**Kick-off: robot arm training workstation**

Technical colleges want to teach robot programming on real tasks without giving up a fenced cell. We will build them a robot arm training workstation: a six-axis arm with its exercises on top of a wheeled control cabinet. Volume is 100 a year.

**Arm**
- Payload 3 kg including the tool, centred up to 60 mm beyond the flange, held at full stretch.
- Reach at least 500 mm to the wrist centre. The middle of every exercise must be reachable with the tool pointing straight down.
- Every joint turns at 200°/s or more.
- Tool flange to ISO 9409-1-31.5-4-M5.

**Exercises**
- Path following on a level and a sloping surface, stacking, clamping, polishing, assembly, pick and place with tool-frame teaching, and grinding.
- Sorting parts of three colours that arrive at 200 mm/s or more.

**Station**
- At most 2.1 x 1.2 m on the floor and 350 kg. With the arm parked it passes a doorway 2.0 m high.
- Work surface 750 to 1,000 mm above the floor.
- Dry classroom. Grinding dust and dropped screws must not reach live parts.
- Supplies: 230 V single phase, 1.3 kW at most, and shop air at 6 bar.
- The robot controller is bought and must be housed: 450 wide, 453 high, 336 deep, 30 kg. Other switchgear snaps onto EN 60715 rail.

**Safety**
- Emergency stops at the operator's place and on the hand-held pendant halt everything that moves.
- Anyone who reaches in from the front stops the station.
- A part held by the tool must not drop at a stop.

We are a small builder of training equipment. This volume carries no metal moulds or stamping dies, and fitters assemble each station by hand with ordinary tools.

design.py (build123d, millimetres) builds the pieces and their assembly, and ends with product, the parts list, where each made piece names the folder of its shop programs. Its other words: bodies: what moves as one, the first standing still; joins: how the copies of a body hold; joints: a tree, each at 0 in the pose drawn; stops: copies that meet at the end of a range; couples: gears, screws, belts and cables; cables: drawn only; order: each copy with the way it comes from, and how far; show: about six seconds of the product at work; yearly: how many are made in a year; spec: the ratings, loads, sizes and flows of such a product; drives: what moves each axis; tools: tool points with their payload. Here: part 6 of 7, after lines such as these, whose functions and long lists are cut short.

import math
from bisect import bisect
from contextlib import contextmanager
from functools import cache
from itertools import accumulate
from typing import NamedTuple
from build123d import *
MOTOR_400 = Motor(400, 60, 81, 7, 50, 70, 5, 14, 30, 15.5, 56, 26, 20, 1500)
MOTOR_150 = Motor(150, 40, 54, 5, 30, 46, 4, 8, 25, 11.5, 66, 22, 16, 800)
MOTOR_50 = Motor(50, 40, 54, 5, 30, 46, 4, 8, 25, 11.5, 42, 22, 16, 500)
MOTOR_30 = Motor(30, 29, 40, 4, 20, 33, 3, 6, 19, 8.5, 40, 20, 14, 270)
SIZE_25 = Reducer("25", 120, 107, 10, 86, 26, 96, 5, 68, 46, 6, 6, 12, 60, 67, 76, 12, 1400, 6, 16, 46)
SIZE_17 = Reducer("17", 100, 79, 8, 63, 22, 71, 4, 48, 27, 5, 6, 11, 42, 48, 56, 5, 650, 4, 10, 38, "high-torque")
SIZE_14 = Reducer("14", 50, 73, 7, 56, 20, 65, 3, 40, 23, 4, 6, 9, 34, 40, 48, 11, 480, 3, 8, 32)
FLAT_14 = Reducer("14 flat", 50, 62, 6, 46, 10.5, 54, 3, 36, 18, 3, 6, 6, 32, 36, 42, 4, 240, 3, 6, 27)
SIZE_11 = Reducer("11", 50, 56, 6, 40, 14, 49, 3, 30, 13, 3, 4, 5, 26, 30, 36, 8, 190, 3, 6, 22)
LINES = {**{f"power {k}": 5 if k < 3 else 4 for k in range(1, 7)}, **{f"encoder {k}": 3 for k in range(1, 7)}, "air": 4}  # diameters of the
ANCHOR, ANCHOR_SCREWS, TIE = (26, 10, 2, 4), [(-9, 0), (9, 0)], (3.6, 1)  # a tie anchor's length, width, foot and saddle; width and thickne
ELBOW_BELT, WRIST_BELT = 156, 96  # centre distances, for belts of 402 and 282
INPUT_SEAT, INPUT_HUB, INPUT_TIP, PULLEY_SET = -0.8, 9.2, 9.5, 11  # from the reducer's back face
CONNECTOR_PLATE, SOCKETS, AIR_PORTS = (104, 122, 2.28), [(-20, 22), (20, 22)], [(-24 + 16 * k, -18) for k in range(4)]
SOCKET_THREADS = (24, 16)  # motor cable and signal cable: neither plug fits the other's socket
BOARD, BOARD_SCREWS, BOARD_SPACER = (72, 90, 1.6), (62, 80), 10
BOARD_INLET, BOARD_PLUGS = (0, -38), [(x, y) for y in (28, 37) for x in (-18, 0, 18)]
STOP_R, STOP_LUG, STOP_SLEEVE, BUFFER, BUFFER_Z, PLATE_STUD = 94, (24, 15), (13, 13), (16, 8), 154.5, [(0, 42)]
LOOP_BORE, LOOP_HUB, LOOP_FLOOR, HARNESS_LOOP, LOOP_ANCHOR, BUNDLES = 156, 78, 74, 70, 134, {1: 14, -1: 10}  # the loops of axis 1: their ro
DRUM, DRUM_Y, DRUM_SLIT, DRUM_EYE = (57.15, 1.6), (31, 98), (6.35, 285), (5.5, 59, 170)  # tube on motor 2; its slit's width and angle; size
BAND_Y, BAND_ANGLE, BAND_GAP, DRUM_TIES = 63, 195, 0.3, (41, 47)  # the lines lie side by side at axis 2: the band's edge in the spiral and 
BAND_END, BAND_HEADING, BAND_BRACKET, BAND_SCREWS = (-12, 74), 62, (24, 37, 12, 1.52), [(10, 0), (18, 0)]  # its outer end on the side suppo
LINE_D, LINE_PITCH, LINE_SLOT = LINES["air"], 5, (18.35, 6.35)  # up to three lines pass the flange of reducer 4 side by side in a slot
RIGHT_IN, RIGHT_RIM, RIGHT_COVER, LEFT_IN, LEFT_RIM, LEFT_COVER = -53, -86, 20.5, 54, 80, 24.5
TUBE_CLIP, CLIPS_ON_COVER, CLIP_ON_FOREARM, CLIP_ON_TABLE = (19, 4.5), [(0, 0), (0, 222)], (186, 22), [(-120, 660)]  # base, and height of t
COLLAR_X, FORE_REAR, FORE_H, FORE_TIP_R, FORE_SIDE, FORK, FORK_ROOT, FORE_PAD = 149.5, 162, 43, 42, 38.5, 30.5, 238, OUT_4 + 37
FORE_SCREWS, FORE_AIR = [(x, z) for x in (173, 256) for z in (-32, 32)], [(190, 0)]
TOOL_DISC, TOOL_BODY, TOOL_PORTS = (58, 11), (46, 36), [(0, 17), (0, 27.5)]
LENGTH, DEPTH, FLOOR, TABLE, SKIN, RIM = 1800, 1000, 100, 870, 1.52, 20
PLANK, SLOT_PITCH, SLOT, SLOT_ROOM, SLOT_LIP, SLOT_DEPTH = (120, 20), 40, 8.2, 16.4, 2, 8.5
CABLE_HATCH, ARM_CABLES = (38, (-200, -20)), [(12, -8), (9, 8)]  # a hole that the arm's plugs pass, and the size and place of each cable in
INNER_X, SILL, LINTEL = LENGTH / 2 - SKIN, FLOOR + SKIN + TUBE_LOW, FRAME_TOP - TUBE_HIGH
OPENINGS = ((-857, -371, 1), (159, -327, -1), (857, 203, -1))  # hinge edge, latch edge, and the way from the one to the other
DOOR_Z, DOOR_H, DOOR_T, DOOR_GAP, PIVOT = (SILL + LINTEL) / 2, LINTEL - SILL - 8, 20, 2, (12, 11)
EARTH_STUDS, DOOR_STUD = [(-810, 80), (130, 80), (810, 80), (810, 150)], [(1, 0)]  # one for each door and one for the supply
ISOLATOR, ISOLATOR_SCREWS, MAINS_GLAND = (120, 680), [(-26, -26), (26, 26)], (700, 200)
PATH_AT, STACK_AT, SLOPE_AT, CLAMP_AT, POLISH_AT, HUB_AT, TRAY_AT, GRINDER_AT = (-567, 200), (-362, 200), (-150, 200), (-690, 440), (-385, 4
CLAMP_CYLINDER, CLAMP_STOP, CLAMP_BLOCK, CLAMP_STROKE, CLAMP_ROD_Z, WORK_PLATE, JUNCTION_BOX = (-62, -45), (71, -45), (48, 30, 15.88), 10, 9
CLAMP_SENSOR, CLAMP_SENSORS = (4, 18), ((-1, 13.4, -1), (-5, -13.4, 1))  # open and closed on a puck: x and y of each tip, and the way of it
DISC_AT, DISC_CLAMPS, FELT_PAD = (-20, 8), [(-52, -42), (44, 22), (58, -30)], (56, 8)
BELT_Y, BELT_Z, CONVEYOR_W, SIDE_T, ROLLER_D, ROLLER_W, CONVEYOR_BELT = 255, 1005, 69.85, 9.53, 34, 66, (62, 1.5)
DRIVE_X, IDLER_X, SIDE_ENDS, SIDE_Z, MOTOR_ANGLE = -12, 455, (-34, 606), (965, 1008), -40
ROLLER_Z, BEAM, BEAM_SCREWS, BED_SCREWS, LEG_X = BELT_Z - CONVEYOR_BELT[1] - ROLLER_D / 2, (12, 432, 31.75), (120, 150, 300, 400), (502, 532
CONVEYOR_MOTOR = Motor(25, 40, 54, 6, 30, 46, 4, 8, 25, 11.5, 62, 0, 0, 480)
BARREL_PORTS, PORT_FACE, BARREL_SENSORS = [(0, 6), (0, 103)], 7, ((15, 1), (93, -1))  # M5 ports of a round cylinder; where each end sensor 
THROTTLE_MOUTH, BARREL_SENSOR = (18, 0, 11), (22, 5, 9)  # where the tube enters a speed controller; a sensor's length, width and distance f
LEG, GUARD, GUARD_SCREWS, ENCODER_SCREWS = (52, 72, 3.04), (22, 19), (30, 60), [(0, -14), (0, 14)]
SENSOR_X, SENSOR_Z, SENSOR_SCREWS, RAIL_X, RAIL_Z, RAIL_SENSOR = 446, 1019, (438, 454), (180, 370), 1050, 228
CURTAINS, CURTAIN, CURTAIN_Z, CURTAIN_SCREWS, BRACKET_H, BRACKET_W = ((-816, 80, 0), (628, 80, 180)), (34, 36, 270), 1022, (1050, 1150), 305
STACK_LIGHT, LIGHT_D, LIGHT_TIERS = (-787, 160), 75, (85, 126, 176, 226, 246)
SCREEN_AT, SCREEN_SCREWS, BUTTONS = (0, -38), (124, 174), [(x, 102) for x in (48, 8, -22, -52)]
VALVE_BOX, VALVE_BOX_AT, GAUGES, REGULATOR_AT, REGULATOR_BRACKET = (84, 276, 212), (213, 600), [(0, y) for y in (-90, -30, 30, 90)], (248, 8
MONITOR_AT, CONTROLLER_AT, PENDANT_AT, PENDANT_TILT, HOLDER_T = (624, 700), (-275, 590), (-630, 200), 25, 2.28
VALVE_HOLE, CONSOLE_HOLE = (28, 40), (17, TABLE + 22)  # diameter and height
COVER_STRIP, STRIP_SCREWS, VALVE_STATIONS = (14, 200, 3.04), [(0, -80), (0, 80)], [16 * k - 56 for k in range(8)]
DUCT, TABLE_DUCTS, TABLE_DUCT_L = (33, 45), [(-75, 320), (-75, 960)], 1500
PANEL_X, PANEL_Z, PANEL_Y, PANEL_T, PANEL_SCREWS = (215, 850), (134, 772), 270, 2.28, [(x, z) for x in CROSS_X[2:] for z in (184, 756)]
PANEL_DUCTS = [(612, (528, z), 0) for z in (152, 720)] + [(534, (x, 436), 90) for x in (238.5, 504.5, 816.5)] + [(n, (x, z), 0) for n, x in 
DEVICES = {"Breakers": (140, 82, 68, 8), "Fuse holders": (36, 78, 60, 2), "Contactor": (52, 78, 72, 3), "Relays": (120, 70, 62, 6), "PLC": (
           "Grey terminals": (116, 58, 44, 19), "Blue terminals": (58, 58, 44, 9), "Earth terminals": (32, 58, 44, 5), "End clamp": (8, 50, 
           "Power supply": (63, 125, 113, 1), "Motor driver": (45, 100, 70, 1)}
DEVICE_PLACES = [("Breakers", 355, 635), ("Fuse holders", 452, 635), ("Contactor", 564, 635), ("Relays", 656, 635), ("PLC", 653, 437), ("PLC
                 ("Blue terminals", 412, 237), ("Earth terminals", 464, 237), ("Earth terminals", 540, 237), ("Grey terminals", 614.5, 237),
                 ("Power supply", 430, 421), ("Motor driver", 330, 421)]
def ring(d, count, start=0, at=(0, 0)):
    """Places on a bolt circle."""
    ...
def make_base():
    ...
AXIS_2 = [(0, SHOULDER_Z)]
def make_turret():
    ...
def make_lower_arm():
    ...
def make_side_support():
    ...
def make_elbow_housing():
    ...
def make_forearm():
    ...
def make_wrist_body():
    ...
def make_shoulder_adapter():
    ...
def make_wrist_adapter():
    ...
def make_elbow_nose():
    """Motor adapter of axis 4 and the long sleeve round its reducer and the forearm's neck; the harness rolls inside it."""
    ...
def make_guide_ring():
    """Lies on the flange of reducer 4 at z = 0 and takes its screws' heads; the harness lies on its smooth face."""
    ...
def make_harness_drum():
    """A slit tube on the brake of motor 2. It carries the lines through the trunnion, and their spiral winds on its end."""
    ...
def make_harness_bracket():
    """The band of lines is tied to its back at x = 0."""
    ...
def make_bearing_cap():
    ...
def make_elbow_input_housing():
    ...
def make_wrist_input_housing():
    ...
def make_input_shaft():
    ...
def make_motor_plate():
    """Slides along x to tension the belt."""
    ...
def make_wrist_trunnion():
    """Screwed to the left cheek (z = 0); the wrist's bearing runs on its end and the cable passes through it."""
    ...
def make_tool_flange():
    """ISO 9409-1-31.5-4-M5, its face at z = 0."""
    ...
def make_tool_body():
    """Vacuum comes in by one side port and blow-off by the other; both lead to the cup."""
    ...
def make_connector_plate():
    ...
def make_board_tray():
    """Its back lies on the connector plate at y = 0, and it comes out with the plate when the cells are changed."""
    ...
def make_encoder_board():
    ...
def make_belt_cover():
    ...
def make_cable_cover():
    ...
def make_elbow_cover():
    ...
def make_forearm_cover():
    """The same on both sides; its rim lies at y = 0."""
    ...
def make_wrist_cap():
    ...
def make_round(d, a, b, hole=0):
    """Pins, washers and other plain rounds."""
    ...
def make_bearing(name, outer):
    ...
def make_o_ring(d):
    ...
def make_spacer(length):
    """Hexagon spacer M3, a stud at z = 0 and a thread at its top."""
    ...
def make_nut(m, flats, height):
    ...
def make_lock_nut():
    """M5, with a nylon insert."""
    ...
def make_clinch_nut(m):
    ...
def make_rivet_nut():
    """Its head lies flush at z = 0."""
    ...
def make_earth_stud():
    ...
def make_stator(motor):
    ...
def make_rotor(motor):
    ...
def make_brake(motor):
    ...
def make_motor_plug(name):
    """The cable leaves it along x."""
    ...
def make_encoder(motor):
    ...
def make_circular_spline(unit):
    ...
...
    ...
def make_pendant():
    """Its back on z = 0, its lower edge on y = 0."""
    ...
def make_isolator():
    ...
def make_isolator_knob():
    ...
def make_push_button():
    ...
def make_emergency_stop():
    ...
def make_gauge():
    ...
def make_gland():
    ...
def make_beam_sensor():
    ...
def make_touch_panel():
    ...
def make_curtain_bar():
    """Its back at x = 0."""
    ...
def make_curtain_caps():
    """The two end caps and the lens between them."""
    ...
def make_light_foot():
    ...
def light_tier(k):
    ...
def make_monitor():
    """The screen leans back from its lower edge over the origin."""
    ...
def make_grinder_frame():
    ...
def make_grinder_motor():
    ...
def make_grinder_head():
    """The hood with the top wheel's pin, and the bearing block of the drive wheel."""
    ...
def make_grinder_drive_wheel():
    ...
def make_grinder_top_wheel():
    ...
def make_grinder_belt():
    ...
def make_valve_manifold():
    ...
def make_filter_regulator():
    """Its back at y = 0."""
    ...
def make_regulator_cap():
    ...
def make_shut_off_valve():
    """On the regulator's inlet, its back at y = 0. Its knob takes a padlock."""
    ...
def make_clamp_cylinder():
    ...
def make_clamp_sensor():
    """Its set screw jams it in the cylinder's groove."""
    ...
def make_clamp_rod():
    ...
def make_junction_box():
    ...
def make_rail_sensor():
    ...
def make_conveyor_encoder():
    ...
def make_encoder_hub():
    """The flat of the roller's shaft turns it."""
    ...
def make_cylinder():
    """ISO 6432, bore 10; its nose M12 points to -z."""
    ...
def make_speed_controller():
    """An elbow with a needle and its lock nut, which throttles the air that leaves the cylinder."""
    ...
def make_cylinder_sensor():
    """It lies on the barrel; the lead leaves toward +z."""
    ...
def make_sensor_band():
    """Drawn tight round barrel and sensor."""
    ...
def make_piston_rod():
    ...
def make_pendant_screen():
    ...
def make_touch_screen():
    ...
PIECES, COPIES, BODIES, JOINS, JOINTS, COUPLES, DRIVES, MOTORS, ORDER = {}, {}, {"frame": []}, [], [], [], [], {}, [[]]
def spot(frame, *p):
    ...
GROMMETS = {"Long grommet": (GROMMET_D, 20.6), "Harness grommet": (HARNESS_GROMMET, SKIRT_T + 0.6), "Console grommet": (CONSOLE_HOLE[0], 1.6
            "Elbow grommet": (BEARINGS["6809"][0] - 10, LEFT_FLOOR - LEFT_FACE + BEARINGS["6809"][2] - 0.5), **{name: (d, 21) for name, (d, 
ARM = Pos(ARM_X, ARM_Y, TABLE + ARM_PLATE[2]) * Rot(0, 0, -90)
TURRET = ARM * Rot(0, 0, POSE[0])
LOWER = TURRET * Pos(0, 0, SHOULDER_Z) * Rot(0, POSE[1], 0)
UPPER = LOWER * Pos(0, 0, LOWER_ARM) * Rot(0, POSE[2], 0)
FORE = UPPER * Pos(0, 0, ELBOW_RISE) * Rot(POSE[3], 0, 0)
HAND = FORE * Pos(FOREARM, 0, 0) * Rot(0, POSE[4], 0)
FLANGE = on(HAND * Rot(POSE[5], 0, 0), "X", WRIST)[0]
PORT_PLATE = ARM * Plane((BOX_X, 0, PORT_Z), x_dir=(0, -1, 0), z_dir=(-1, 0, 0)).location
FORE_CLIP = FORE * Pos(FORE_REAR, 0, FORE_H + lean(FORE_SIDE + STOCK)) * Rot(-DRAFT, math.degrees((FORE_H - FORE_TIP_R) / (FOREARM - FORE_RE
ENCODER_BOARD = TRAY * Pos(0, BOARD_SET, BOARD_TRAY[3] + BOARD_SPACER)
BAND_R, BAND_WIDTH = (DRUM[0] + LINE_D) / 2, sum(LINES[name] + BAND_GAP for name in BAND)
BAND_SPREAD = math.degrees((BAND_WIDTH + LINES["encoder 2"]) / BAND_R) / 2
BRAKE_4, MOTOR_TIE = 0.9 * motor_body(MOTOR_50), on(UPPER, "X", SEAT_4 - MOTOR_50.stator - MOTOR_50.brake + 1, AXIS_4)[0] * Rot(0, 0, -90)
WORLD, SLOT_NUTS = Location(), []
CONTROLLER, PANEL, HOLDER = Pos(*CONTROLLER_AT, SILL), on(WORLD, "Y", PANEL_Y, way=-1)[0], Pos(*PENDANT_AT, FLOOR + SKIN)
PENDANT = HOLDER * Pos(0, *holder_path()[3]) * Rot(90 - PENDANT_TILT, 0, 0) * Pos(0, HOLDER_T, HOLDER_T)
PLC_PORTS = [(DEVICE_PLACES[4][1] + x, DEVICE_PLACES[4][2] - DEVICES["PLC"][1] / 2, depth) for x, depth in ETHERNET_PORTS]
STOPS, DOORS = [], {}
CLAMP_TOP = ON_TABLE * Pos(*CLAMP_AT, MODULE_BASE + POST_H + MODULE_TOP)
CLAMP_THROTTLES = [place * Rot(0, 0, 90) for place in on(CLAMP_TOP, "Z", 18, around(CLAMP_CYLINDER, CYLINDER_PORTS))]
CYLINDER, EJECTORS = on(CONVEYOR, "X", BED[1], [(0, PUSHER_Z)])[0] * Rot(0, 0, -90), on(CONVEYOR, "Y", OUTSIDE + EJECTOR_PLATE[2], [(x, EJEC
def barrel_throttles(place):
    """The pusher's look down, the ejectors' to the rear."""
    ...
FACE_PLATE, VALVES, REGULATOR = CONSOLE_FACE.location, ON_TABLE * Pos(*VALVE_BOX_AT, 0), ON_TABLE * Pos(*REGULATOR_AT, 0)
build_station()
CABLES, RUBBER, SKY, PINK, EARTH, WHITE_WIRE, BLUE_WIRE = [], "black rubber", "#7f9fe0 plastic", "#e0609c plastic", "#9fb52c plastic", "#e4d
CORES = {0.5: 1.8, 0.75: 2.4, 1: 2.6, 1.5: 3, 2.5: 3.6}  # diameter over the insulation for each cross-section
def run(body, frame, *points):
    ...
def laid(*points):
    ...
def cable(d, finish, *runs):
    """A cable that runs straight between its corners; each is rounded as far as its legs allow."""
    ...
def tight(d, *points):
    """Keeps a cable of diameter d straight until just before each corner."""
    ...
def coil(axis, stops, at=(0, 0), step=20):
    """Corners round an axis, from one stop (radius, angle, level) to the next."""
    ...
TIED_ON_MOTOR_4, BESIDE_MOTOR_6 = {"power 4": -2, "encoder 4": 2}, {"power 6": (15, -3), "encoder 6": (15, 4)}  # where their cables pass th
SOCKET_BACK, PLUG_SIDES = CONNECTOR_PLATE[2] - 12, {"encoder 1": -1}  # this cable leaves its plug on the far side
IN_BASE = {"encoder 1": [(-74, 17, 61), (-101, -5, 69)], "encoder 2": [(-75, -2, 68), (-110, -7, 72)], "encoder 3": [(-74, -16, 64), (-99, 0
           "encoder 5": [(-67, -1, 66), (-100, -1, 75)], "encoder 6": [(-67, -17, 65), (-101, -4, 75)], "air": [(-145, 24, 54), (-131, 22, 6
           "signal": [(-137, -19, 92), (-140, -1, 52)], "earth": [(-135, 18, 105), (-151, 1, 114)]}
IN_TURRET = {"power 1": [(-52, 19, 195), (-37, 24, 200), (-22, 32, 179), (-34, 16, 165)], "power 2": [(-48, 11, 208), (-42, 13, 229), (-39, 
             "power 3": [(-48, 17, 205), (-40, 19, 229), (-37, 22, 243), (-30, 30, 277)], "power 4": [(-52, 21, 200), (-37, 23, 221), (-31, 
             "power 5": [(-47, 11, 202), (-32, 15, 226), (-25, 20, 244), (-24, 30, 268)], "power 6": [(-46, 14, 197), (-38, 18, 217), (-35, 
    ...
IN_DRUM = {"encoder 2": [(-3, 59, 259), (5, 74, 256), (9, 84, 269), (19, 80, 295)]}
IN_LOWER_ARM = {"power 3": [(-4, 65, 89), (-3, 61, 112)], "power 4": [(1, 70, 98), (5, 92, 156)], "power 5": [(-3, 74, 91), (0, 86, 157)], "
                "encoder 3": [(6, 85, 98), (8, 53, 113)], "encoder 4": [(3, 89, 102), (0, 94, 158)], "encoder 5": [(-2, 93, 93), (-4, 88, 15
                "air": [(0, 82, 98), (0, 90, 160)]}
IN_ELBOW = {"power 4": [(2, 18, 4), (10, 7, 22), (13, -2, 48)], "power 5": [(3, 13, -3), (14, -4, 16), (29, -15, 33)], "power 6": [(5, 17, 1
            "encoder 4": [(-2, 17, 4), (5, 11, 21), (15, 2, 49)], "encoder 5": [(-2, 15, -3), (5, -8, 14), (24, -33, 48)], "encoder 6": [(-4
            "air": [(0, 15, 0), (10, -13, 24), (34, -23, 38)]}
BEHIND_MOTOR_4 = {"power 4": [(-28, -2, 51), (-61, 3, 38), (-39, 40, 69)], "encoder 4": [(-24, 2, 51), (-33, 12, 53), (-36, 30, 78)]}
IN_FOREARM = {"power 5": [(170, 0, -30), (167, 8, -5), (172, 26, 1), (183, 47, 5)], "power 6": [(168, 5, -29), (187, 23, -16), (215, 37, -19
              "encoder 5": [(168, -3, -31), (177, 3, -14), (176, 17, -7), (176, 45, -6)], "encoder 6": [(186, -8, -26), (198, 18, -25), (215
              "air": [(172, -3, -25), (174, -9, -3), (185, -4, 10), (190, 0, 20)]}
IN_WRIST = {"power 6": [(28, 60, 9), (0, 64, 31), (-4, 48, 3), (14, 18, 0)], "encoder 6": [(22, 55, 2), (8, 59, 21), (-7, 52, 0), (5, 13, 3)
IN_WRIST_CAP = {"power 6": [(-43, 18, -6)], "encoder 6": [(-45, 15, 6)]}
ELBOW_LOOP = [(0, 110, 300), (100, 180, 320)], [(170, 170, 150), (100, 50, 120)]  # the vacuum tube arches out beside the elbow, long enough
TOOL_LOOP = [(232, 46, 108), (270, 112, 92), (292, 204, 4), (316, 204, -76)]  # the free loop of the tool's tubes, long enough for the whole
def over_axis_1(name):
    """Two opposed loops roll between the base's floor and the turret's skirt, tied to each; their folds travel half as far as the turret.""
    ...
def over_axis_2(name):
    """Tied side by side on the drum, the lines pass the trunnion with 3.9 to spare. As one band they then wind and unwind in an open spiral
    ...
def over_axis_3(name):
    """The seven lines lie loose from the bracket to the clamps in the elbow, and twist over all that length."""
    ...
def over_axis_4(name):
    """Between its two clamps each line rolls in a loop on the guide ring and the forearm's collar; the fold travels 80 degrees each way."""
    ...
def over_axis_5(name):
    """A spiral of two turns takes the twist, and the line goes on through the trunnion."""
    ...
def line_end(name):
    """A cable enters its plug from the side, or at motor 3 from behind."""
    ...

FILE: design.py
def wire_arm():
    cable(5, RUBBER, run("frame", PORT_PLATE, (*SOCKETS[1], SOCKET_BACK)), run("frame", ARM, *IN_BASE["signal"]), run("frame", ENCODER_BOARD, (*BOARD_INLET, 8)))
    cable(2.6, EARTH, run("frame", PORT_PLATE, (SOCKETS[0][0], SOCKETS[0][1] + 9.5, SOCKET_BACK)), run("frame", ARM, *IN_BASE["earth"]), run("frame", PORT_PLATE, (*PLATE_STUD[0], SOCKET_BACK)))
    for name, d in LINES.items():
        way = over_axis_1(name) + run("turret", TURRET, *IN_TURRET[name])
        if name in IN_DRUM:  # under the ties beside the band, and then in by the slit
            way += run("turret", TURRET, *coil("Y", [(BAND_R, BAND_ANGLE + math.degrees((BAND_WIDTH + d / 2) / BAND_R), y) for y in (DRUM_TIES[0], DRUM_TIES[1] + 5)], AXIS_2[0]), *IN_DRUM[name])
        for over, body, frame, ways in ((over_axis_2, "lower arm", LOWER, IN_LOWER_ARM), (over_axis_3, "elbow", UPPER, IN_ELBOW), (over_axis_4, "forearm", FORE, IN_FOREARM), (over_axis_5, "wrist", HAND, IN_WRIST)):
            if name in ways:
                way += over(name) + run(body, frame, *ways[name])
        if name in BEHIND_MOTOR_4:
            way += run("elbow", MOTOR_TIE, *[((BRAKE_4 + LINE_D) / 2, TIED_ON_MOTOR_4[name], z) for z in (TIE[0] + 2, -2)]) + run("elbow", UPPER, *BEHIND_MOTOR_4[name])
        if name in IN_WRIST_CAP:
            way += run("wrist", HAND, *[(x, *BESIDE_MOTOR_6[name]) for x in (-16, -24)], *IN_WRIST_CAP[name])
        cable(d, PINK if name == "air" else RUBBER, way, line_end(name))

    # The vacuum tube is clipped to the table and to the links; 600 of it lie free round axis 1, which takes up 470. Both tubes arch freely from the forearm to the tool, with slack for all of axes 5 and 6.
    loops = [run("forearm", FORE * Pos(6 * k, 0, -3 * k), *TOOL_LOOP) + run("flange", FLANGE, *[(TOOL_BODY[0] / 2 + x, *at) for x in (70, 4)]) for k, at in enumerate(TOOL_PORTS)]
    cable(LINE_D, PINK, run("forearm", FORE, *[(*FORE_AIR[0], FORE_H + z) for z in (2, 13, 46)]), loops[0])
    (vx, vy), (cx, cy), lift = VALVE_BOX_AT, CLIP_ON_TABLE[0], TUBE_CLIP[1]
    low, high = ([(x, LEFT_RIM + LEFT_COVER + lift, z + way * 30) for way in (-1, 0, 1)] for x, z in CLIPS_ON_COVER)
    cable(LINE_D, SKY, laid((vx, vy + 70, TABLE + 24), (vx, vy + 120, TABLE + VALVE_HOLE[1]), (vx, vy + 166, TABLE + VALVE_HOLE[1]), (150, 770, TABLE + 14), (60, 670, TABLE + 3), (-40, 590, TABLE + 3),
                           *[(cx, cy + y, TABLE + lift) for y in (-60, 0, 80)], (-30, 780, TABLE + 24), (22, 705, TABLE + 45), (-30, 620, TABLE + 85), (-105, 585, TABLE + 150)),
          run("turret", TURRET, (4, 120, 222)), run("lower arm", LOWER, *low, (-4, 114, 110), *high, *ELBOW_LOOP[0]), run("elbow", UPPER, *ELBOW_LOOP[1]),
          run("forearm", FORE_CLIP, *[(x, 0, lift) for x in (-36, 0, 36)]), loops[1])


def slot_near(duct, along):
    length, middle, angle = duct
    return min((middle[bool(angle)] + u for u in duct_slots(length)), key=lambda slot: abs(slot - along))


def terminal(k, pole, side):
    """Where a wire enters a device on the rails; side is 1 above and -1 below."""
    name, x, z = DEVICE_PLACES[k]
    w, h, _, poles = DEVICES[name]
    return x + w * ((pole + 0.5) / (poles if poles > 1 else w // 10) - 0.5), z + side * h / 2, 30


def in_ducts(d, ducts, start, end, k):
    """From start by a slot into the first duct, along the ducts in lane k, and by a slot out to end."""
    depth, lane = 12 + 2 * (k % 10), 3 * (k % 3 - 1)

    def mouth(duct, p):
        i, middle = bool(duct[2]), duct[1]
        return [Vector(*(slot_near(duct, p[i]), middle[1 - i] + across)[::1 - 2 * i], depth) for across in (math.copysign(23, p[1 - i] - middle[1 - i]), lane)]

    def junction(a, b):
        level, upright = (b, a) if a[2] else (a, b)
        return Vector(slot_near(level, upright[1][0]), level[1][1] + lane, depth) if level in PANEL_DUCTS[:2] else Vector(upright[1][0] + lane, slot_near(upright, level[1][1]), depth)

    way = [*mouth(ducts[0], start), *map(junction, ducts, ducts[1:]), *mouth(ducts[-1], end)[::-1]]
    return run("frame", PANEL, start, *tight(d, *way), end)


def panel_wires(ducts, finish, *pairs, first=0, mm2=0.5):
    for k, ends in enumerate(pairs, first):
        cable(CORES[mm2], finish, in_ducts(CORES[mm2], ducts, *ends, k))


def to_breaker(pole, mm2, side, lane, depth):
    """Live and neutral of a mains cable, each through a slot of its own, from where the sheath ends on that side in the top duct. Gives that place."""
    top, ends = PANEL_DUCTS[1], [terminal(0, pole + k, 1) for k in range(2)]
    z = top[1][1]
    fork = (ends[side > 0][0] + 36 * side, z + lane, depth)
    for finish, end, apart in zip((WHITE_WIRE, BLUE_WIRE), ends, (CORES[mm2] / 2 * side, -CORES[mm2] / 2 * side)):
        slot = slot_near(top, end[0])
        cable(CORES[mm2], finish, run("frame", PANEL, (fork[0], fork[1] + apart, depth), (slot, fork[1] + apart, depth), (slot, z - 24, end[2]), (end[0], end[1] + 6, end[2]), end))
    return fork


def earth_core(mm2, fork, upright, end, depth):
    """From the end of a sheath along the top duct, down an upright one, and to the earth terminals."""
    top, low = PANEL_DUCTS[1], PANEL_DUCTS[5]
    x, z, slot = slot_near(top, upright[1][0]), slot_near(upright, low[1][1]), slot_near(low, end[0])
    cable(CORES[mm2], EARTH, run("frame", PANEL, *tight(CORES[mm2], (*fork[:2], fork[2] - 2.5), (x, fork[1], depth), (x, z, depth), (slot, z, depth)), (slot, low[1][1] - 22, end[2]), (end[0], end[1] + 5, end[2]), end))


def through_table(d, x, y):
    """Straight down through a grommet, with room for a bend above and below."""
    return [(x, y, TABLE + z) for z in (3 * d + 6, 2, -24, -3 * d - 30)]


def wire_cabinet():
    bottom, top, _, middle, _, low_left, high_left, low_right, high_right = PANEL_DUCTS
    white = WHITE_WIRE
    panel_wires([top], white, (terminal(1, 0, 1), terminal(3, 0, 1)), (terminal(1, 1, 1), terminal(2, 0, 1)), *[(terminal(2, k, 1), terminal(3, k, 1)) for k in (1, 2)], mm2=1)
    # The 24 V supply has its output above and the mains below.
    panel_wires([high_left], white, *[(terminal(13, k, 1), terminal(1, k, -1)) for k in range(2)], first=3, mm2=1.5)
    for k, finish in enumerate((white, BLUE_WIRE)):
        panel_wires([top, middle, low_left], finish, (terminal(0, 4 + k, 1), terminal(13, k, -1)), first=13 + k, mm2=1)
    panel_wires([low_left], EARTH, (terminal(13, 3, -1), terminal(8, 2, 1)), first=5, mm2=1)
    panel_wires([high_left, middle, low_left], BLUE_WIRE, (terminal(13, 4, 1), terminal(7, 0, 1)), first=15, mm2=1.5)
    panel_wires([top, middle, high_left], white, (terminal(3, 3, 1), terminal(14, 3, 1)), first=6, mm2=1)  # from its relay to the conveyor's driver
    panel_wires([low_left], BLUE_WIRE, (terminal(7, 1, 1), terminal(14, 0, -1)), first=8, mm2=1)
    panel_wires([high_right], white, *[(terminal(3, k, -1), terminal(4, 2 * k, 1)) for k in range(6)])
    panel_wires([high_right], white, (terminal(2, 0, -1), terminal(3, 5, -1)), *[(terminal(2, k, -1), terminal(5, k, 1)) for k in (1, 2)], first=6, mm2=1)
    panel_wires([low_right], white, *[(terminal(4, 4 + k, -1), terminal(10, 2 * k + 4, 1)) for k in range(7)], *[(terminal(5, k, -1), terminal(11, 4 * k, 1)) for k in range(4)])
    panel_wires([low_left], white, *[(terminal(6, k, 1), terminal(6, k + 10, 1)) for k in range(8)])
    panel_wires([bottom], white, *[(terminal(6, 2 * k, -1), terminal(10, 2 * k, -1)) for k in range(10)])
    panel_wires([bottom], BLUE_WIRE, *[(terminal(7, k, -1), terminal(11, 2 * k, -1)) for k in range(9)])
    panel_wires([bottom], EARTH, (terminal(8, 4, -1), terminal(9, 0, -1)), first=9, mm2=2.5)

    (gx, gz), (iy, iz), feed, mains = MAINS_GLAND, ISOLATOR, to_breaker(0, 2.5, 1, 9, 32), to_breaker(2, 1.5, -1, 9, 22)
    cable(9, RUBBER, laid((gx, DEPTH + 160, 5), (gx, DEPTH + 80, 120), *[(gx, DEPTH + y, gz) for y in (64, 26, -12, -50)], (820, 800, 220), (878, 400, 420), (878, 220, 620), (872, iy + 22, iz)))
    cable(9, RUBBER, laid((868, iy, iz + 22)), run("frame", PANEL, (868, feed[1], PANEL_Y - iy), (868, *feed[1:]), feed))
    studs, z = [(*at, FLOOR + 10) for at in EARTH_STUDS], bottom[1][1]
    for k, lead in enumerate(([(872, iy + 22, iz), (874, 180, 580), (868, 226, 210)], [studs[3], (846, 176, 124), (858, 214, 146)])):  # from the cord, and to the cabinet's stud
        end = terminal(9, 4 - 2 * k, -1)
        slot, lane, depth = slot_near(bottom, end[0]), z + 4 - 5 * k, 32
        cable(CORES[2.5], EARTH, laid(*lead), run("frame", PANEL, (848, lane, depth), (820, lane, depth), (slot + 14, lane, depth), (slot, lane, depth), (slot, z + 18, 30), (slot, z + 32, 28), end))
    for (body, frame), stud, (x, y), (_, _, way) in zip(DOORS.items(), studs, PIVOTS, OPENINGS):  # each strap hangs along its door's pivot line
        cable(3, EARTH, run(body, frame, (-2, *DOOR_STUD[0])), run(body, WORLD, (x + 3 * way, y + 2, DOOR_Z - 30), (x + 3 * way, y + 2, 260)), laid((x + 6 * way, 34, 160), (stud[0], 64, 134), stud))
    ports, (bx, bz) = [[(x, -22, z), (x - 4, -50, z - 4)] for x, z in CONTROLLER_PORTS], CONTROLLER_SCREWS[1]
    to_panel = lambda k, start: run("frame", CONTROLLER, *start, (-110, -110 - 14 * k, 10), (-20, -170 - 14 * k, -10)) + laid((60, 330 - 14 * k, SILL - 14))
    cable(8, RUBBER, to_panel(0, [ports[0][0], (ports[0][1][0], -62, ports[0][1][2])]), run("frame", PANEL, (150, SILL, mains[2]), (184, *mains[1:]), (220, *mains[1:]), mains))
    earth_core(1.5, mains, middle, terminal(8, 0, 1), 20)
    leads = ((4, RUBBER, ports[1], top, terminal(3, 0, 1)), (4, RUBBER, ports[5], top, terminal(3, 1, 1)), (4, RUBBER, ports[2], bottom, terminal(6, 17, -1)),
             (CORES[2.5], EARTH, [(bx, -4, bz), (bx - 4, -50, bz - 6)], bottom, terminal(8, 0, -1)))
    for k, (d, finish, start, duct, end) in enumerate(leads, 1):  # the controller's stop input, the pendant's stop contacts, the signals, and the earth lead of its case
        z, slot = duct[1][1] + 7 * (-1) ** k, slot_near(duct, end[0])
        side = math.copysign(1, end[1] - z)
        cable(d, finish, to_panel(k, start), run("frame", PANEL, (160 + 8 * k, z, 8), (215, z, 8), (slot - 50, z, 8), (slot, duct[1][1] - 4 * side, 14), (slot, duct[1][1] + 24 * side, 24), end))
    for k, ((d, offset), start) in enumerate(zip(ARM_CABLES, ([(-196, -14, 140), (-196, -20, 70), (-170, -120, 6)], [ports[3][0], (-84, -70, 128), (-120, -130, 20)]))):  # motor cable and signal cable
        x, y = CABLE_HATCH[1][0] + offset, PLANK_Y[-1] + CABLE_HATCH[1][1]
        cable(d, RUBBER, run("frame", CONTROLLER, *start, (-260, -110 - 20 * k, 40), (-270 - 20 * k, 20, 260), (-250, 200, 500 + 20 * k)), laid((x - 70, y, 700), *through_table(d, x, y)[::-1]),
              run("frame", PORT_PLATE, (*SOCKETS[k], 110 + 40 * k), (*SOCKETS[k], CONNECTOR_PLATE[2] + 62)))
    cable(8, "#b3241c rubber", run("frame", PENDANT, (-145, 90, 22), (-180, 80, 22)), laid((-850, 220, 150), (-790, 130, 117), (-690, 115, 115), (-600, 110, 108), *coil("Z", [(96, -110, 108), (96, 1100, 140)], (-402, 240), 40), (-370, 400, 200), (-410, 490, 380)),
          run("frame", CONTROLLER, (-170, -64, 328), ports[4][0]))  # the pendant's cable


def throttle_mouth(place):
    """The end of a tube that enters a speed controller."""
    return [tuple(spot(place * Pos(*THROTTLE_MOUTH), x, 0, 0)) for x in (18, 1, -10)]

def wire_table():
    _, top, _, middle, right, _, high_left, _, high_right = PANEL_DUCTS
    duct_y, z, front_duct = TABLE_DUCTS[0][1], TABLE + 20, (TABLE_DUCT_L, TABLE_DUCTS[0], 0)
    drives, sensors, (valves,), (power, data), _ = [[(d, *around(hole, [at])[0]) for d, at in cables] for cables, (_, hole) in zip(TABLE_CABLES.values(), ROOF_HOLES)]

    def through_duct(lead, k, x, side):
        """From the lead's last point into the front duct, along it, and out at x on that side."""
        (x0, y0, _), level, lane = lead[-1], z - 8 + 4.2 * (k % 5), 5 * (k // 5 - 1)
        a, b, near = slot_near(front_duct, x0), slot_near(front_duct, x), math.copysign(1, y0 - duct_y)
        if abs(y0 - duct_y) < DUCT[0] / 2:  # by its open end
            way = [*lead, (a, duct_y + lane, level)]
        else:
            way = [*lead, *[(a, duct_y + y * near, level) for y in (42, 20)], (a, duct_y + lane, level)]
        return laid(*way, *tight(5, way[-1], (b, duct_y + lane, level)), *[(b, duct_y + y * side, level) for y in (20, 40)])

    (left_x, left_y, _), (right_x, right_y, _), (lx, ly), (jx, jy) = *CURTAINS, STACK_LIGHT, around(CLAMP_AT, [JUNCTION_BOX])[0]
    beam, encoder = OUTSIDE + LEG[2] + 24, BELT_Y - OUTSIDE - GUARD[1] - 20
    screen, buttons = tuple(spot(FACE_PLATE, *SCREEN_AT, SKIN - 32)), [tuple(spot(FACE_PLATE, *at, SKIN - 40)) for at in BUTTONS]
    leads = [[(left_x + 17, left_y, CURTAIN_Z), (left_x + 18, left_y + 4, 940), (left_x + 70, left_y + 30, TABLE + 6), (-720, 240, TABLE + 6)],
             [(lx + 14, ly + 12, TABLE + 13), (lx + 44, ly + 46, TABLE + 13), (-746, 260, TABLE + 8)],
             [(jx, jy - 38, 1000), (jx, jy - 52, 960)],
             [(GRINDER_AT[0] + 166, GRINDER_AT[1] - 30, 1032), (GRINDER_AT[0] + 196, GRINDER_AT[1] - 36, 1026), (GRINDER_AT[0] + 178, GRINDER_AT[1] - 80, 970), (-470, 530, 900), (-530, 420, TABLE + 6)],
             [(DRIVE_X, encoder, ROLLER_Z - 20), (DRIVE_X - 4, encoder, 920), (DRIVE_X, 250, TABLE + 8)],
             [(MOTOR_AT[0] - 19, 266, MOTOR_AT[1]), (MOTOR_AT[0] - 56, 266, MOTOR_AT[1]), (MOTOR_AT[0] - 54, 254, TABLE + 14)],
             [(RAIL_SENSOR + 10, BELT_Y + OUTSIDE - 6, RAIL_Z + 6), (RAIL_SENSOR + 8, BELT_Y + OUTSIDE + 14, RAIL_Z + 14), (RAIL_SENSOR, duct_y + 44, 960)],
             [(SENSOR_X, BELT_Y + beam, SENSOR_Z), (SENSOR_X + 20, BELT_Y + beam + 30, SENSOR_Z - 20), (490, duct_y + 50, 930)],
             [(SENSOR_X, BELT_Y - beam, SENSOR_Z), (SENSOR_X + 30, BELT_Y - beam - 26, SENSOR_Z - 6), (520, 150, 950), (570, 190, 900), (580, 260, z)],
             [(right_x - 17, right_y, CURTAIN_Z), (right_x - 18, right_y + 4, 950), (right_x - 14, right_y + 80, 890), (620, 250, z)],
             [screen, (820, 220, 960), (780, duct_y - 3, CONSOLE_HOLE[1]), (700, duct_y - 3, CONSOLE_HOLE[1])],
             [buttons[0], (812, 300, 990), (812, 316, 930), (780, duct_y + 3, CONSOLE_HOLE[1]), (700, duct_y + 3, CONSOLE_HOLE[1])]]
    for at, button in zip(BUTTONS[1:], buttons[1:]):  # these three share the touch panel's cable
        cable(2, WHITE_WIRE, laid(button), run("frame", FACE_PLATE, (at[0], at[1] - 8, -47), (at[0] / 2, 30, -44), (0, -24, -40)), laid(screen))
    for k, (lead, (d, hx, hy)) in enumerate(zip(leads, drives[:-1] + sensors)):
        x = slot_near(top, DEVICE_PLACES[3][1] - 49 + 14 * (k % 8))
        cable(d, RUBBER, through_duct(lead, k, 345 + 14 * k, 1), laid(*through_table(d, hx, hy), (x - 60, 320, 800)),
              in_ducts(d, [top, middle, high_left], (x, 796, 14), terminal(14, 1, 1), 4) if k == 5 else  # the conveyor's motor, to its driver
              run("frame", PANEL, (x, 796, 14), (x, top[1][1] + 56, 14 + 8 * (k // 8)), (x, top[1][1] - 24, 14 + 8 * (k // 8)), (x, terminal(3, 0, 1)[1], 20)))

    (_, hx, hy), (mx, my) = drives[-1], MONITOR_AT
    console = [screen, (816, 226, 952), *[(x, duct_y, CONSOLE_HOLE[1] + 4) for x in (780, 716, 696)]]
    to_screens = (through_duct(console, len(leads) + 2, hx, 1) + laid(*through_table(data[0], hx, hy), (460, 320, 810)),
                  laid((mx - 70, my + 70, 1080), (mx - 88, my + 76, 1066), (548, 848, 960), *through_table(*data), (500, 420, 800)))
    for k, (lead, (x, level, depth)) in enumerate(zip(to_screens, PLC_PORTS)):  # Ethernet
        loop = [(560, 346 - 8 * k, 34), (588, 338 - 8 * k, 44), (x - 2, level - 34, depth), (x, level - 16, depth)]
        cable(data[0], "#2f6fc0 plastic", lead, in_ducts(data[0], [top, middle], (middle[1][0] + 42 * (2 * k - 1), 796, 24), (540, 358 - 14 * k, 28), 7 + 21 * k), run("frame", PANEL, *loop))
    fork = to_breaker(6, 0.75, -1, -8, 32)
    cable(power[0], RUBBER, laid((mx - 70, my + 60, 1080), (mx - 104, my + 66, 1068), (520, 850, 960), *through_table(*power), (380, 700, 760), (170, 420, 760)), run("frame", PANEL, (170, *fork[1:]), (215, *fork[1:]), fork))
    earth_core(0.75, fork, middle, terminal(8, 3, 1), 30)

    vx, vy = VALVE_BOX_AT
    out = lambda k: [(vx + 4.6 * k - 23, vy + 70, TABLE + 16), *[(vx + ring(18.6, 11)[k][0], vy + y, TABLE + VALVE_HOLE[1] + ring(18.6, 11)[k][1]) for y in (120, 140, 160 + 2 * (k % 3))],
                     (vx + 60, vy + 156 + 3 * (k % 6), TABLE + 16 + 4 * (k % 6) + 6 * (k // 6))]
    cable(valves[0], RUBBER, laid(*out(0), (330, 790, 890), *through_table(*valves), (700, 420, 800)), in_ducts(valves[0], [top, right, high_right], (770, 796, 24), terminal(5, 3, 1), 7))
    outlet = (REGULATOR_AT[0] + REGULATOR_SCREWS[0][0] + 40, REGULATOR_AT[1] - 22, TABLE + 190)
    cable(6, SKY, laid(outlet, (outlet[0] + 24, outlet[1], outlet[2] - 6), (362, 790, 1000), (330, 780, 925), *out(1)[::-1]))
    inlet = (REGULATOR_AT[0] + SHUT_OFF_SCREWS[0][0] - 16, *outlet[1:])
    cable(8, SKY, laid(inlet, (inlet[0] - 30, inlet[1] + 4, inlet[2] - 14), (166, 860, 980), (170, DEPTH + 10, 945), (170, DEPTH + 36, 860), (170, DEPTH + 50, 300), (170, DEPTH + 160, 4)))  # the shop's hose
    cable(4, PINK, laid(*out(6)[:-1], (150, 790, TABLE + 8), (-140, 850, TABLE + 8)), run("frame", PORT_PLATE, *[(*AIR_PORTS[0], z) for z in (60, 16, 6)]))
    for (_, y), station in zip(GAUGES, VALVE_STATIONS[::2]):
        cable(4, SKY, run("frame", VALVES, (0, station, 82), (0, station, 104), (0, y, VALVE_BOX[2] - 54), (0, y, VALVE_BOX[2] - 30)))
    for k, finish in enumerate(("#c8382c plastic", SKY)):
        mouth = throttle_mouth(barrel_throttles(CYLINDER)[k])
        cable(4, finish, laid(*out(2 + k), (300, 700 + 8 * k, TABLE + 8), (410, 590 + 8 * k, TABLE + 4), (mouth[0][0] - 20, 420, TABLE + 4), (mouth[0][0], 340, 960), *mouth))
        for n, place in enumerate(EJECTORS):
            mouth = throttle_mouth(barrel_throttles(place)[k])
            cable(4, finish, laid(*out(7 + 2 * n + k), (314 + 6 * k + 12 * n, 690, TABLE + 8), (mouth[0][0] + 48 - 8 * k, mouth[0][1] + 90, TABLE + 4), (mouth[0][0] + 44, mouth[0][1] + 2, 970), *mouth))
        mouth = throttle_mouth(CLAMP_THROTTLES[k])
        x, y, level = mouth[0]
        cable(4, (PINK, SKY)[k], through_duct([*mouth[::-1], (x - 6, y + 2 + 6 * k, level + 34), (-806 - 6 * k, y - 14 + 8 * k, level + 34), (-806 - 6 * k, y - 20 + 8 * k, 1016), (-804 + 12 * k, y - 36 + 8 * k, 930)], len(leads) + k, 290 + 14 * k, 1),
              laid((296 + 10 * k, 500, TABLE + 4), (280 + 8 * k, 730, 890), *out(4 + k)[::-1]))
    length, _, beside = BARREL_SENSOR
    for k, (place, (start, way)) in enumerate((place, sensor) for place in (*EJECTORS, CYLINDER) for sensor in BARREL_SENSORS):  # the cylinders' sensors
        (u, v), lead = ring(8, 6)[k], [tuple(spot(place, x, 0, start + way * along)) for x, along in ((-beside, length), (-beside, length + 12), (-beside - 24, length + 12))]
        x, y, level = lead[-1]
        cable(2.7, RUBBER, laid(*lead, (x, y + 44, level - 12), (x + 40, 430 + 4 * k, TABLE + 2), (380 + 4 * k, 540, TABLE + 2), (336 + 4 * k, 640, TABLE + 2), (vx + 70, vy + 164, TABLE + 46 + 3 * k), (vx + u, vy + 164, TABLE + VALVE_HOLE[1] + v),
                               (vx + u, vy + 120, TABLE + VALVE_HOLE[1] + v), (vx + 3 * u, vy + 70, TABLE + 24 + v)))
    for x, y, way in CLAMP_SENSORS:  # the clamp's, over the plate's edge to the junction box
        turn = [(-46, y, CLAMP_ROD_Z), (-46, y, -24), (35, y, -24)] if way < 0 else [(34, y, CLAMP_ROD_Z), (34, -36, CLAMP_ROD_Z), (48, -66, CLAMP_ROD_Z), (48, -66, -24), (48, -28, -24)]
        cable(2.7, RUBBER, run("frame", CLAMP_TOP * Pos(*CLAMP_CYLINDER, 0), (x + way * CLAMP_SENSOR[1], y, CLAMP_ROD_Z), *turn))


wire_arm()
wire_cabinet()
wire_table()


def copies(piece, shape):
    return [place * shape for place in COPIES[piece]]


if __name__ == "__main__":
    assembly = Compound(children=[
        *copies("Floor sheet", make_floor_sheet()),  # Floor sheet
        *copies("Bottom rail", make_bottom_rail()),  # Bottom rail
        *copies("End rail", make_end_rail()),  # End rail
        *copies("Shelf rail", make_shelf_rail()),  # Shelf rail
        *copies("Castor pad", make_castor_pad()),  # Castor pad
        *copies("Frame post", make_frame_post()),  # Frame post
        *copies("Panel upright", make_panel_upright()),  # Panel upright
        *copies("Top rail", make_top_rail()),  # Top rail
        *copies("Cross member", make_cross_member()),  # Cross member
        *copies("Keeper", make_keeper()),  # Keeper
        *copies("Left end", make_left_end()),  # Left end
        *copies("Right end", make_right_end()),  # Right end
        *copies("Back panel", make_back_panel()),  # Back panel
        *copies("Front panel", make_front_panel()),  # Front panel
        *copies("Controller bracket", make_controller_bracket()),  # Controller bracket
        *copies("Pendant holder", make_pendant_holder()),  # Pendant holder
        *copies("Mounting panel", make_mounting_panel()),  # Mounting panel
        *copies("Narrow door", make_narrow_door()),  # Narrow door
        *copies("Narrow window", make_narrow_window()),  # Narrow window
        *copies("Latch cam", make_latch_cam()),  # Latch cam
        *copies("Wide door", make_wide_door()),  # Wide door
        *copies("Wide window", make_wide_window()),  # Wide window
        *copies("Module base", make_module_base()),  # Module base
        *copies("Post", make_post()),  # Post
        *copies("Path plate", make_path_plate()),  # Path plate
        *copies("Low slope post", make_low_slope_post()),  # Low slope post
        *copies("High slope post", make_high_slope_post()),  # High slope post
        *copies("Slope plate", make_slope_plate()),  # Slope plate
        *copies("Stacking plate", make_stacking_plate()),  # Stacking plate
        *copies("Stacking tray", make_stacking_tray()),  # Stacking tray
        *copies("Clamp plate", make_clamp_plate()),  # Clamp plate
        *copies("Clamp block", make_clamp_block()),  # Clamp block
        *copies("Clamp stop", make_clamp_stop()),  # Clamp stop
        *copies("Work plate", make_work_plate()),  # Work plate
        *copies("Small module base", make_small_module_base()),  # Small module base
        *copies("Polishing plate", make_polishing_plate()),  # Polishing plate
        *copies("Work disc", make_work_disc()),  # Work disc
        *copies("Disc clamp", make_disc_clamp()),  # Disc clamp
        *copies("Polishing holder", make_polishing_holder()),  # Polishing holder
        *copies("Hub plate", make_hub_plate()),  # Hub plate
        *copies("Work hub", make_work_hub()),  # Work hub
        *copies("Hub cap", make_hub_cap()),  # Hub cap
        *copies("Handling tray", make_handling_tray()),  # Handling tray
        *copies("Pointer", make_pointer()),  # Pointer
        *copies("Marker", make_marker()),  # Marker
        *copies("Short post", make_short_post()),  # Short post
        *copies("Grinder plate", make_grinder_plate()),  # Grinder plate
        *copies("Conveyor leg", make_conveyor_leg()),  # Conveyor leg
        *copies("Conveyor front", make_conveyor_front()),  # Conveyor front
        *copies("Drive roller", make_drive_roller()),  # Drive roller
        *copies("Idler roller", make_idler_roller()),  # Idler roller
        *copies("Idler axle", make_idler_axle()),  # Idler axle
        *copies("Conveyor beam", make_conveyor_beam()),  # Conveyor beam
        *copies("Magazine bed", make_magazine_bed()),  # Magazine bed
        *copies("Conveyor back", make_conveyor_back()),  # Conveyor back
        *copies("Jack block", make_jack_block()),  # Jack block
        *copies("Sensor bracket", make_sensor_bracket()),  # Sensor bracket
        *copies("Belt guard", make_belt_guard()),  # Belt guard
        *copies("Take-up plate", make_take_up_plate()),  # Take-up plate
        *copies("Sensor rail", make_sensor_rail()),  # Sensor rail
        *copies("End stop", make_end_stop()),  # End stop
        *copies("Ejector plate", make_ejector_plate()),  # Ejector plate
        *copies("Ejector pad", make_ejector_pad()),  # Ejector pad
        *copies("Pusher", make_pusher()),  # Pusher
        *copies("Magazine top", make_magazine_top()),  # Magazine top
        *copies("Magazine tube", make_magazine_tube()),  # Magazine tube
        *copies("White puck", make_puck()),  # White puck
        *copies("Black puck", make_puck()),  # Black puck
        *copies("Blue puck", make_puck()),  # Blue puck
        *copies("Chute foot", make_chute_foot()),  # Chute foot
        *copies("Chute", make_chute()),  # Chute
        *copies("Chute leg", make_chute_leg()),  # Chute leg
        *copies("Curtain foot", make_curtain_foot()),  # Curtain foot
        *copies("Curtain upright", make_curtain_upright()),  # Curtain upright
        *copies("Console floor", make_console_floor()),  # Console floor
        *copies("Console back", make_console_back()),  # Console back
        *copies("Console front", make_console_front()),  # Console front
        *copies("Console side", make_console_side()),  # Console side
        *copies("Console plate", make_console_plate()),  # Console plate
        *copies("Valve box", make_valve_box()),  # Valve box
        *copies("Valve box side", make_valve_box_side()),  # Valve box side
        *copies("Cover strip", make_cover_strip()),  # Cover strip
        *copies("Valve box cover", make_valve_box_cover()),  # Valve box cover
        *copies("Regulator bracket", make_regulator_bracket()),  # Regulator bracket
        *copies("Arm plate", make_arm_plate()),  # Arm plate
        *copies("Base", make_base()),  # Base
        *copies("Connector plate", make_connector_plate()),  # Connector plate
        *copies("Encoder board", make_encoder_board()),  # Encoder board
        *copies("Turret", make_turret()),  # Turret
        *copies("Shoulder adapter", make_shoulder_adapter()),  # Shoulder adapter
        *copies("Lower arm", make_lower_arm()),  # Lower arm
        *copies("Elbow input housing", make_elbow_input_housing()),  # Elbow input housing
        *copies("Input shaft", make_input_shaft()),  # Input shaft
        *copies("Motor plate", make_motor_plate()),  # Motor plate
        *copies("Bearing cap", make_bearing_cap()),  # Bearing cap
        *copies("Board tray", make_board_tray()),  # Board tray
        *copies("Harness drum", make_harness_drum()),  # Harness drum
        *copies("Harness bracket", make_harness_bracket()),  # Harness bracket
        *copies("Guide ring", make_guide_ring()),  # Guide ring
        *copies("Elbow housing", make_elbow_housing()),  # Elbow housing
        *copies("Elbow nose", make_elbow_nose()),  # Elbow nose
        *copies("Side support", make_side_support()),  # Side support
        *copies("Forearm", make_forearm()),  # Forearm
        *copies("Wrist body", make_wrist_body()),  # Wrist body
        *copies("Wrist input housing", make_wrist_input_housing()),  # Wrist input housing
        *copies("Wrist trunnion", make_wrist_trunnion()),  # Wrist trunnion
        *copies("Wrist adapter", make_wrist_adapter()),  # Wrist adapter
        *copies("Tool flange", make_tool_flange()),  # Tool flange
        *copies("Belt cover", make_belt_cover()),  # Belt cover
        *copies("Cable cover", make_cable_cover()),  # Cable cover
        *copies("Elbow cover", make_elbow_cover()),  # Elbow cover
        *copies("Forearm cover", make_forearm_cover()),  # Forearm cover
        *copies("Wrist cap", make_wrist_cap()),  # Wrist cap
        *copies("Tool body", make_tool_body()),  # Tool body
        *copies("Plank", make_plank()),  # Plank
        *copies("Cable plank", make_cable_plank()),  # Cable plank
        *copies("Left roof", make_left_roof()),  # Left roof
        *copies("Right roof", make_right_roof()),  # Right roof
        *copies("Clinch nut M4", make_clinch_nut(4)),  # Clinch nut M4
        *copies("Earth stud", make_earth_stud()),  # Earth stud
        *copies("Washer M5", make_round(10, 0, 1, 5.3)),  # Washer M5
        *copies("Nut M5", make_nut(5, 8, 4.7)),  # Nut M5
        *copies("Rivet nut", make_rivet_nut()),  # Rivet nut
        *copies("Castor plate", make_castor_plate()),  # Castor plate
        *copies("Castor fork", make_castor_fork()),  # Castor fork
        *copies("Castor wheel", make_castor_wheel()),  # Castor wheel
        *copies("Vent", make_vent()),  # Vent
        *copies("Controller", make_controller()),  # Controller
        *copies("Controller front", make_controller_front()),  # Controller front
        *copies("Pendant", make_pendant()),  # Pendant
        *copies("Pendant screen", make_pendant_screen()),  # Pendant screen
        *copies("Duct 612", make_duct(612)),  # Duct 612
        *copies("Duct lid 612", make_duct_lid(612)),  # Duct lid 612
        *copies("Duct 534", make_duct(534)),  # Duct 534
        *copies("Duct lid 534", make_duct_lid(534)),  # Duct lid 534
        *copies("Duct 232", make_duct(232)),  # Duct 232
        *copies("Duct lid 232", make_duct_lid(232)),  # Duct lid 232
        *copies("Duct 278", make_duct(278)),  # Duct 278
        *copies("Duct lid 278", make_duct_lid(278)),  # Duct lid 278
        *copies("Rail 228", make_rail(228)),  # Rail 228
        *copies("Rail 275", make_rail(275)),  # Rail 275
        *copies("Breakers", make_device("Breakers")),  # Breakers
        *copies("Fuse holders", make_device("Fuse holders")),  # Fuse holders
        *copies("Contactor", make_device("Contactor")),  # Contactor
        *copies("Relays", make_device("Relays")),  # Relays
        *copies("PLC", make_device("PLC")),  # PLC
        *copies("PLC module", make_device("PLC module")),  # PLC module
        *copies("Grey terminals", make_device("Grey terminals")),  # Grey terminals
        *copies("Blue terminals", make_device("Blue terminals")),  # Blue terminals
        *copies("Earth terminals", make_device("Earth terminals")),  # Earth terminals
        *copies("End clamp", make_device("End clamp")),  # End clamp
        *copies("Ethernet plug", make_ethernet_plug()),  # Ethernet plug
        *copies("Power supply", make_device("Power supply")),  # Power supply
        *copies("Isolator", make_isolator()),  # Isolator
        *copies("Isolator knob", make_isolator_knob()),  # Isolator knob
        *copies("Gland", make_gland()),  # Gland
        *copies("Ring nut M24", make_round(29, 0, 4, 24)),  # Ring nut M24
        *copies("Door washer", make_round(14, 0, 4, 8.2)),  # Door washer
        *copies("Latch housing", make_latch_housing()),  # Latch housing
        *copies("Latch handle", make_latch_handle()),  # Latch handle
        *copies("Hinge pin", make_hinge_pin()),  # Hinge pin
        *copies("Duct 1500", make_duct(1500)),  # Duct 1500
        *copies("Duct lid 1500", make_duct_lid(1500)),  # Duct lid 1500
        *copies("Clamp cylinder", make_clamp_cylinder()),  # Clamp cylinder
        *copies("Clamp rod", make_clamp_rod()),  # Clamp rod
        *copies("Thin nut M5", make_nut(5, 8, 2.5)),  # Thin nut M5
        *copies("Air fitting", make_air_fitting()),  # Air fitting
        *copies("Junction box", make_junction_box()),  # Junction box
        *copies("Felt pad", make_round(FELT_PAD[0], 0, FELT_PAD[1])),  # Felt pad
        *copies("Lock nut M5", make_lock_nut()),  # Lock nut M5
        *copies("Dowel 5x28", make_round(5, 0, 28)),  # Dowel 5x28
        *copies("Grinder frame", make_grinder_frame()),  # Grinder frame
        *copies("Grinder motor", make_grinder_motor()),  # Grinder motor
        *copies("Grinder head", make_grinder_head()),  # Grinder head
        *copies("Grinder drive wheel", make_grinder_drive_wheel()),  # Grinder drive wheel
        *copies("Grinder top wheel", make_grinder_top_wheel()),  # Grinder top wheel
        *copies("Grinder belt", make_grinder_belt()),  # Grinder belt
        *copies("Conveyor motor", make_stator(CONVEYOR_MOTOR)),  # Conveyor motor
        *copies("Conveyor motor shaft", make_rotor(CONVEYOR_MOTOR)),  # Conveyor motor shaft
        *copies("Bearing 688 outer ring", make_bearing("688", True)),  # Bearing 688 outer ring
        *copies("Bearing 688 inner ring", make_bearing("688", False)),  # Bearing 688 inner ring
        *copies("Conveyor belt", make_belt(IDLER_X - DRIVE_X, ROLLER_D, *CONVEYOR_BELT)),  # Conveyor belt
        *copies("Washer M4", make_round(12, 0, 1.6, 4.3)),  # Washer M4
        *copies("Plain washer M4", make_round(9, 0, 0.8, 4.3)),  # Plain washer M4
        *copies("Speed controller", make_speed_controller()),  # Speed controller
        *copies("Cylinder sensor", make_cylinder_sensor()),  # Cylinder sensor
        *copies("Sensor band", make_sensor_band()),  # Sensor band
        *copies("Clamp sensor", make_clamp_sensor()),  # Clamp sensor
        *copies("Beam sensor", make_beam_sensor()),  # Beam sensor
        *copies("Ring nut M12", make_round(17, 0, 4, 12)),  # Ring nut M12
        *copies("Colour sensor", make_beam_sensor()),  # Colour sensor
        *copies("Pulley", make_pulley()),  # Pulley
        *copies("Belt 282", make_belt(WRIST_BELT)),  # Belt 282
        *copies("Conveyor encoder", make_conveyor_encoder()),  # Conveyor encoder
        *copies("Encoder hub", make_encoder_hub()),  # Encoder hub
        *copies("Rail sensor", make_rail_sensor()),  # Rail sensor
        *copies("Cylinder", make_cylinder()),  # Cylinder
        *copies("Piston rod", make_piston_rod()),  # Piston rod
        *copies("Nut M4", make_nut(4, 7, 3.2)),  # Nut M4
        *copies("Nut M3", make_nut(3, 5.5, 2.4)),  # Nut M3
        *copies("Curtain bar", make_curtain_bar()),  # Curtain bar
        *copies("Curtain caps", make_curtain_caps()),  # Curtain caps
        *copies("Light foot", make_light_foot()),  # Light foot
        *copies("Green lamp", light_tier(1)),  # Green lamp
        *copies("Red lamp", light_tier(2)),  # Red lamp
        *copies("Light cap", light_tier(3)),  # Light cap
        *copies("Motor driver", make_device("Motor driver")),  # Motor driver
        *copies("Clinch nut M3", make_clinch_nut(3)),  # Clinch nut M3
        *copies("Console grommet", make_grommet(*GROMMETS["Console grommet"])),  # Console grommet
        *copies("Touch panel", make_touch_panel()),  # Touch panel
        *copies("Touch screen", make_touch_screen()),  # Touch screen
        *copies("Emergency stop", make_emergency_stop()),  # Emergency stop
        *copies("Ring nut M22", make_round(27, 0, 4, 22)),  # Ring nut M22
        *copies("Reset button", make_push_button()),  # Reset button
        *copies("Stop button", make_push_button()),  # Stop button
        *copies("Start button", make_push_button()),  # Start button
        *copies("Valve manifold", make_valve_manifold()),  # Valve manifold
        *copies("Valve box grommet", make_grommet(*GROMMETS["Valve box grommet"])),  # Valve box grommet
        *copies("Gauge", make_gauge()),  # Gauge
        *copies("Filter regulator", make_filter_regulator()),  # Filter regulator
        *copies("Regulator cap", make_regulator_cap()),  # Regulator cap
        *copies("Shut-off valve", make_shut_off_valve()),  # Shut-off valve
        *copies("Monitor", make_monitor()),  # Monitor
        *copies("Tie sleeve", make_round(11, 0, PLANK[1] - SLOT_LIP, 6.4)),  # Tie sleeve
        *copies("Washer M6", make_round(12, 0, 1.6, 6.4)),  # Washer M6
        *copies("Dowel 6x20", make_round(6, 0, 20)),  # Dowel 6x20
        *copies("Stop buffer", make_buffer()),  # Stop buffer
        *copies("Socket", make_socket(SOCKET_THREADS[0])),  # Socket
        *copies("Signal socket", make_socket(SOCKET_THREADS[1])),  # Signal socket
        *copies("Ring nut M16", make_round(21, 0, 4, 16)),  # Ring nut M16
        *copies("Air union", make_air_union()),  # Air union
        *copies("Ring nut M10", make_round(15, 0, 4, 10)),  # Ring nut M10
        *copies("Spacer 10", make_spacer(BOARD_SPACER)),  # Spacer 10
        *copies("Harness grommet", make_grommet(*GROMMETS["Harness grommet"])),  # Harness grommet
        *copies("Motor stator 400 W", make_stator(MOTOR_400)),  # Motor stator 400 W
        *copies("Motor rotor 400 W", make_rotor(MOTOR_400)),  # Motor rotor 400 W
        *copies("Motor brake 400 W", make_brake(MOTOR_400)),  # Motor brake 400 W
        *copies("Motor encoder 400 W", make_encoder(MOTOR_400)),  # Motor encoder 400 W
        *copies("Large motor plug", make_motor_plug("Large motor plug")),  # Large motor plug
        *copies("Motor plug", make_motor_plug("Motor plug")),  # Motor plug
        *copies("Encoder plug", make_motor_plug("Encoder plug")),  # Encoder plug
        *copies("Tie anchor 14", make_tie_anchor(BUNDLES[1])),  # Tie anchor 14
        *copies("Tie anchor 10", make_tie_anchor(BUNDLES[-1])),  # Tie anchor 10
        *copies("Drum band", make_drum_band()),  # Drum band
        *copies("Drum tie", make_round_tie(DRUM[0], BAND_SPREAD)),  # Drum tie

        *copies("Motor tie", make_round_tie(BRAKE_4, 10)),  # Motor tie
        *copies("Band tie", make_band_tie(DRUM_Y[1] - DRUM_EYE[1] - 2)),  # Band tie
        *copies("Bracket tie", make_band_tie(BAND_BRACKET[1] - 1.5)),  # Bracket tie
        *copies("Wave generator size 25", make_wave_generator(SIZE_25, MOTOR_400.shaft, SIZE_25.seat - MOTOR_400.reach)),  # Wave generator size 25
        *copies("O-ring 76", make_o_ring(76)),  # O-ring 76
        *copies("Circular spline size 25", make_circular_spline(SIZE_25)),  # Circular spline size 25
        *copies("Flexspline size 25", make_flexspline(SIZE_25)),  # Flexspline size 25
        *copies("Dowel 6x16", make_round(6, 0, 16)),  # Dowel 6x16
        *copies("Stop sleeve", make_round(STOP_SLEEVE[0], 0, STOP_SLEEVE[1], 8.4)),  # Stop sleeve
        *copies("Bearing 6817 outer ring", make_bearing("6817", True)),  # Bearing 6817 outer ring
        *copies("Bearing 6817 inner ring", make_bearing("6817", False)),  # Bearing 6817 inner ring
        *copies("Wave generator size 17", make_wave_generator(SIZE_17, 8, SIZE_17.back - INPUT_TIP)),  # Wave generator size 17
        *copies("O-ring 56", make_o_ring(56)),  # O-ring 56
        *copies("Circular spline size 17", make_circular_spline(SIZE_17)),  # Circular spline size 17
        *copies("Flexspline size 17", make_flexspline(SIZE_17)),  # Flexspline size 17
        *copies("Dowel 4x10", make_round(4, 0, 10)),  # Dowel 4x10
        *copies("Motor stator 150 W", make_stator(MOTOR_150)),  # Motor stator 150 W
        *copies("Motor rotor 150 W", make_rotor(MOTOR_150)),  # Motor rotor 150 W
        *copies("Motor brake 150 W", make_brake(MOTOR_150)),  # Motor brake 150 W
        *copies("Motor encoder 150 W", make_encoder(MOTOR_150)),  # Motor encoder 150 W
        *copies("Belt 402", make_belt(ELBOW_BELT)),  # Belt 402
        *copies("Motor stator 50 W", make_stator(MOTOR_50)),  # Motor stator 50 W
        *copies("Motor rotor 50 W", make_rotor(MOTOR_50)),  # Motor rotor 50 W
        *copies("Motor brake 50 W", make_brake(MOTOR_50)),  # Motor brake 50 W
        *copies("Motor encoder 50 W", make_encoder(MOTOR_50)),  # Motor encoder 50 W
        *copies("Wave generator size 14", make_wave_generator(SIZE_14, MOTOR_50.shaft, SIZE_14.seat - MOTOR_50.reach)),  # Wave generator size 14
        *copies("O-ring 48", make_o_ring(48)),  # O-ring 48
        *copies("Circular spline size 14", make_circular_spline(SIZE_14)),  # Circular spline size 14
        *copies("Flexspline size 14", make_flexspline(SIZE_14)),  # Flexspline size 14
        *copies("Dowel 3x8", make_round(3, 0, 8)),  # Dowel 3x8
        *copies("Line clamp 11", make_line_clamp("Line clamp 11")),  # Line clamp 11
        *copies("Encoder line clamp", make_line_clamp("Encoder line clamp")),  # Encoder line clamp
        *copies("Bearing 6809 outer ring", make_bearing("6809", True)),  # Bearing 6809 outer ring
        *copies("Bearing 6809 inner ring", make_bearing("6809", False)),  # Bearing 6809 inner ring
        *copies("Stop pin", make_stop_pin()),  # Stop pin
        *copies("Elbow grommet", make_grommet(*GROMMETS["Elbow grommet"])),  # Elbow grommet
        *copies("Line clamp 8", make_forearm_clamp()),  # Line clamp 8
        *copies("Bearing 6805 outer ring", make_bearing("6805", True)),  # Bearing 6805 outer ring
        *copies("Bearing 6805 inner ring", make_bearing("6805", False)),  # Bearing 6805 inner ring
        *copies("Dowel 3x6", make_round(3, 0, 6)),  # Dowel 3x6
        *copies("Wave generator size 14 flat", make_wave_generator(FLAT_14, 8, FLAT_14.back - INPUT_TIP)),  # Wave generator size 14 flat
        *copies("O-ring 42", make_o_ring(42)),  # O-ring 42
        *copies("Circular spline size 14 flat", make_circular_spline(FLAT_14)),  # Circular spline size 14 flat
        *copies("Flexspline size 14 flat", make_flexspline(FLAT_14)),  # Flexspline size 14 flat
        *copies("Dowel 4x12", make_round(4, 0, 12)),  # Dowel 4x12
        *copies("Long grommet", make_grommet(*GROMMETS["Long grommet"])),  # Long grommet
        *copies("Motor stator 30 W", make_stator(MOTOR_30)),  # Motor stator 30 W
        *copies("Motor rotor 30 W", make_rotor(MOTOR_30)),  # Motor rotor 30 W
        *copies("Motor brake 30 W", make_brake(MOTOR_30)),  # Motor brake 30 W
        *copies("Motor encoder 30 W", make_encoder(MOTOR_30)),  # Motor encoder 30 W
        *copies("Wave generator size 11", make_wave_generator(SIZE_11, MOTOR_30.shaft, SIZE_11.seat - MOTOR_30.reach)),  # Wave generator size 11
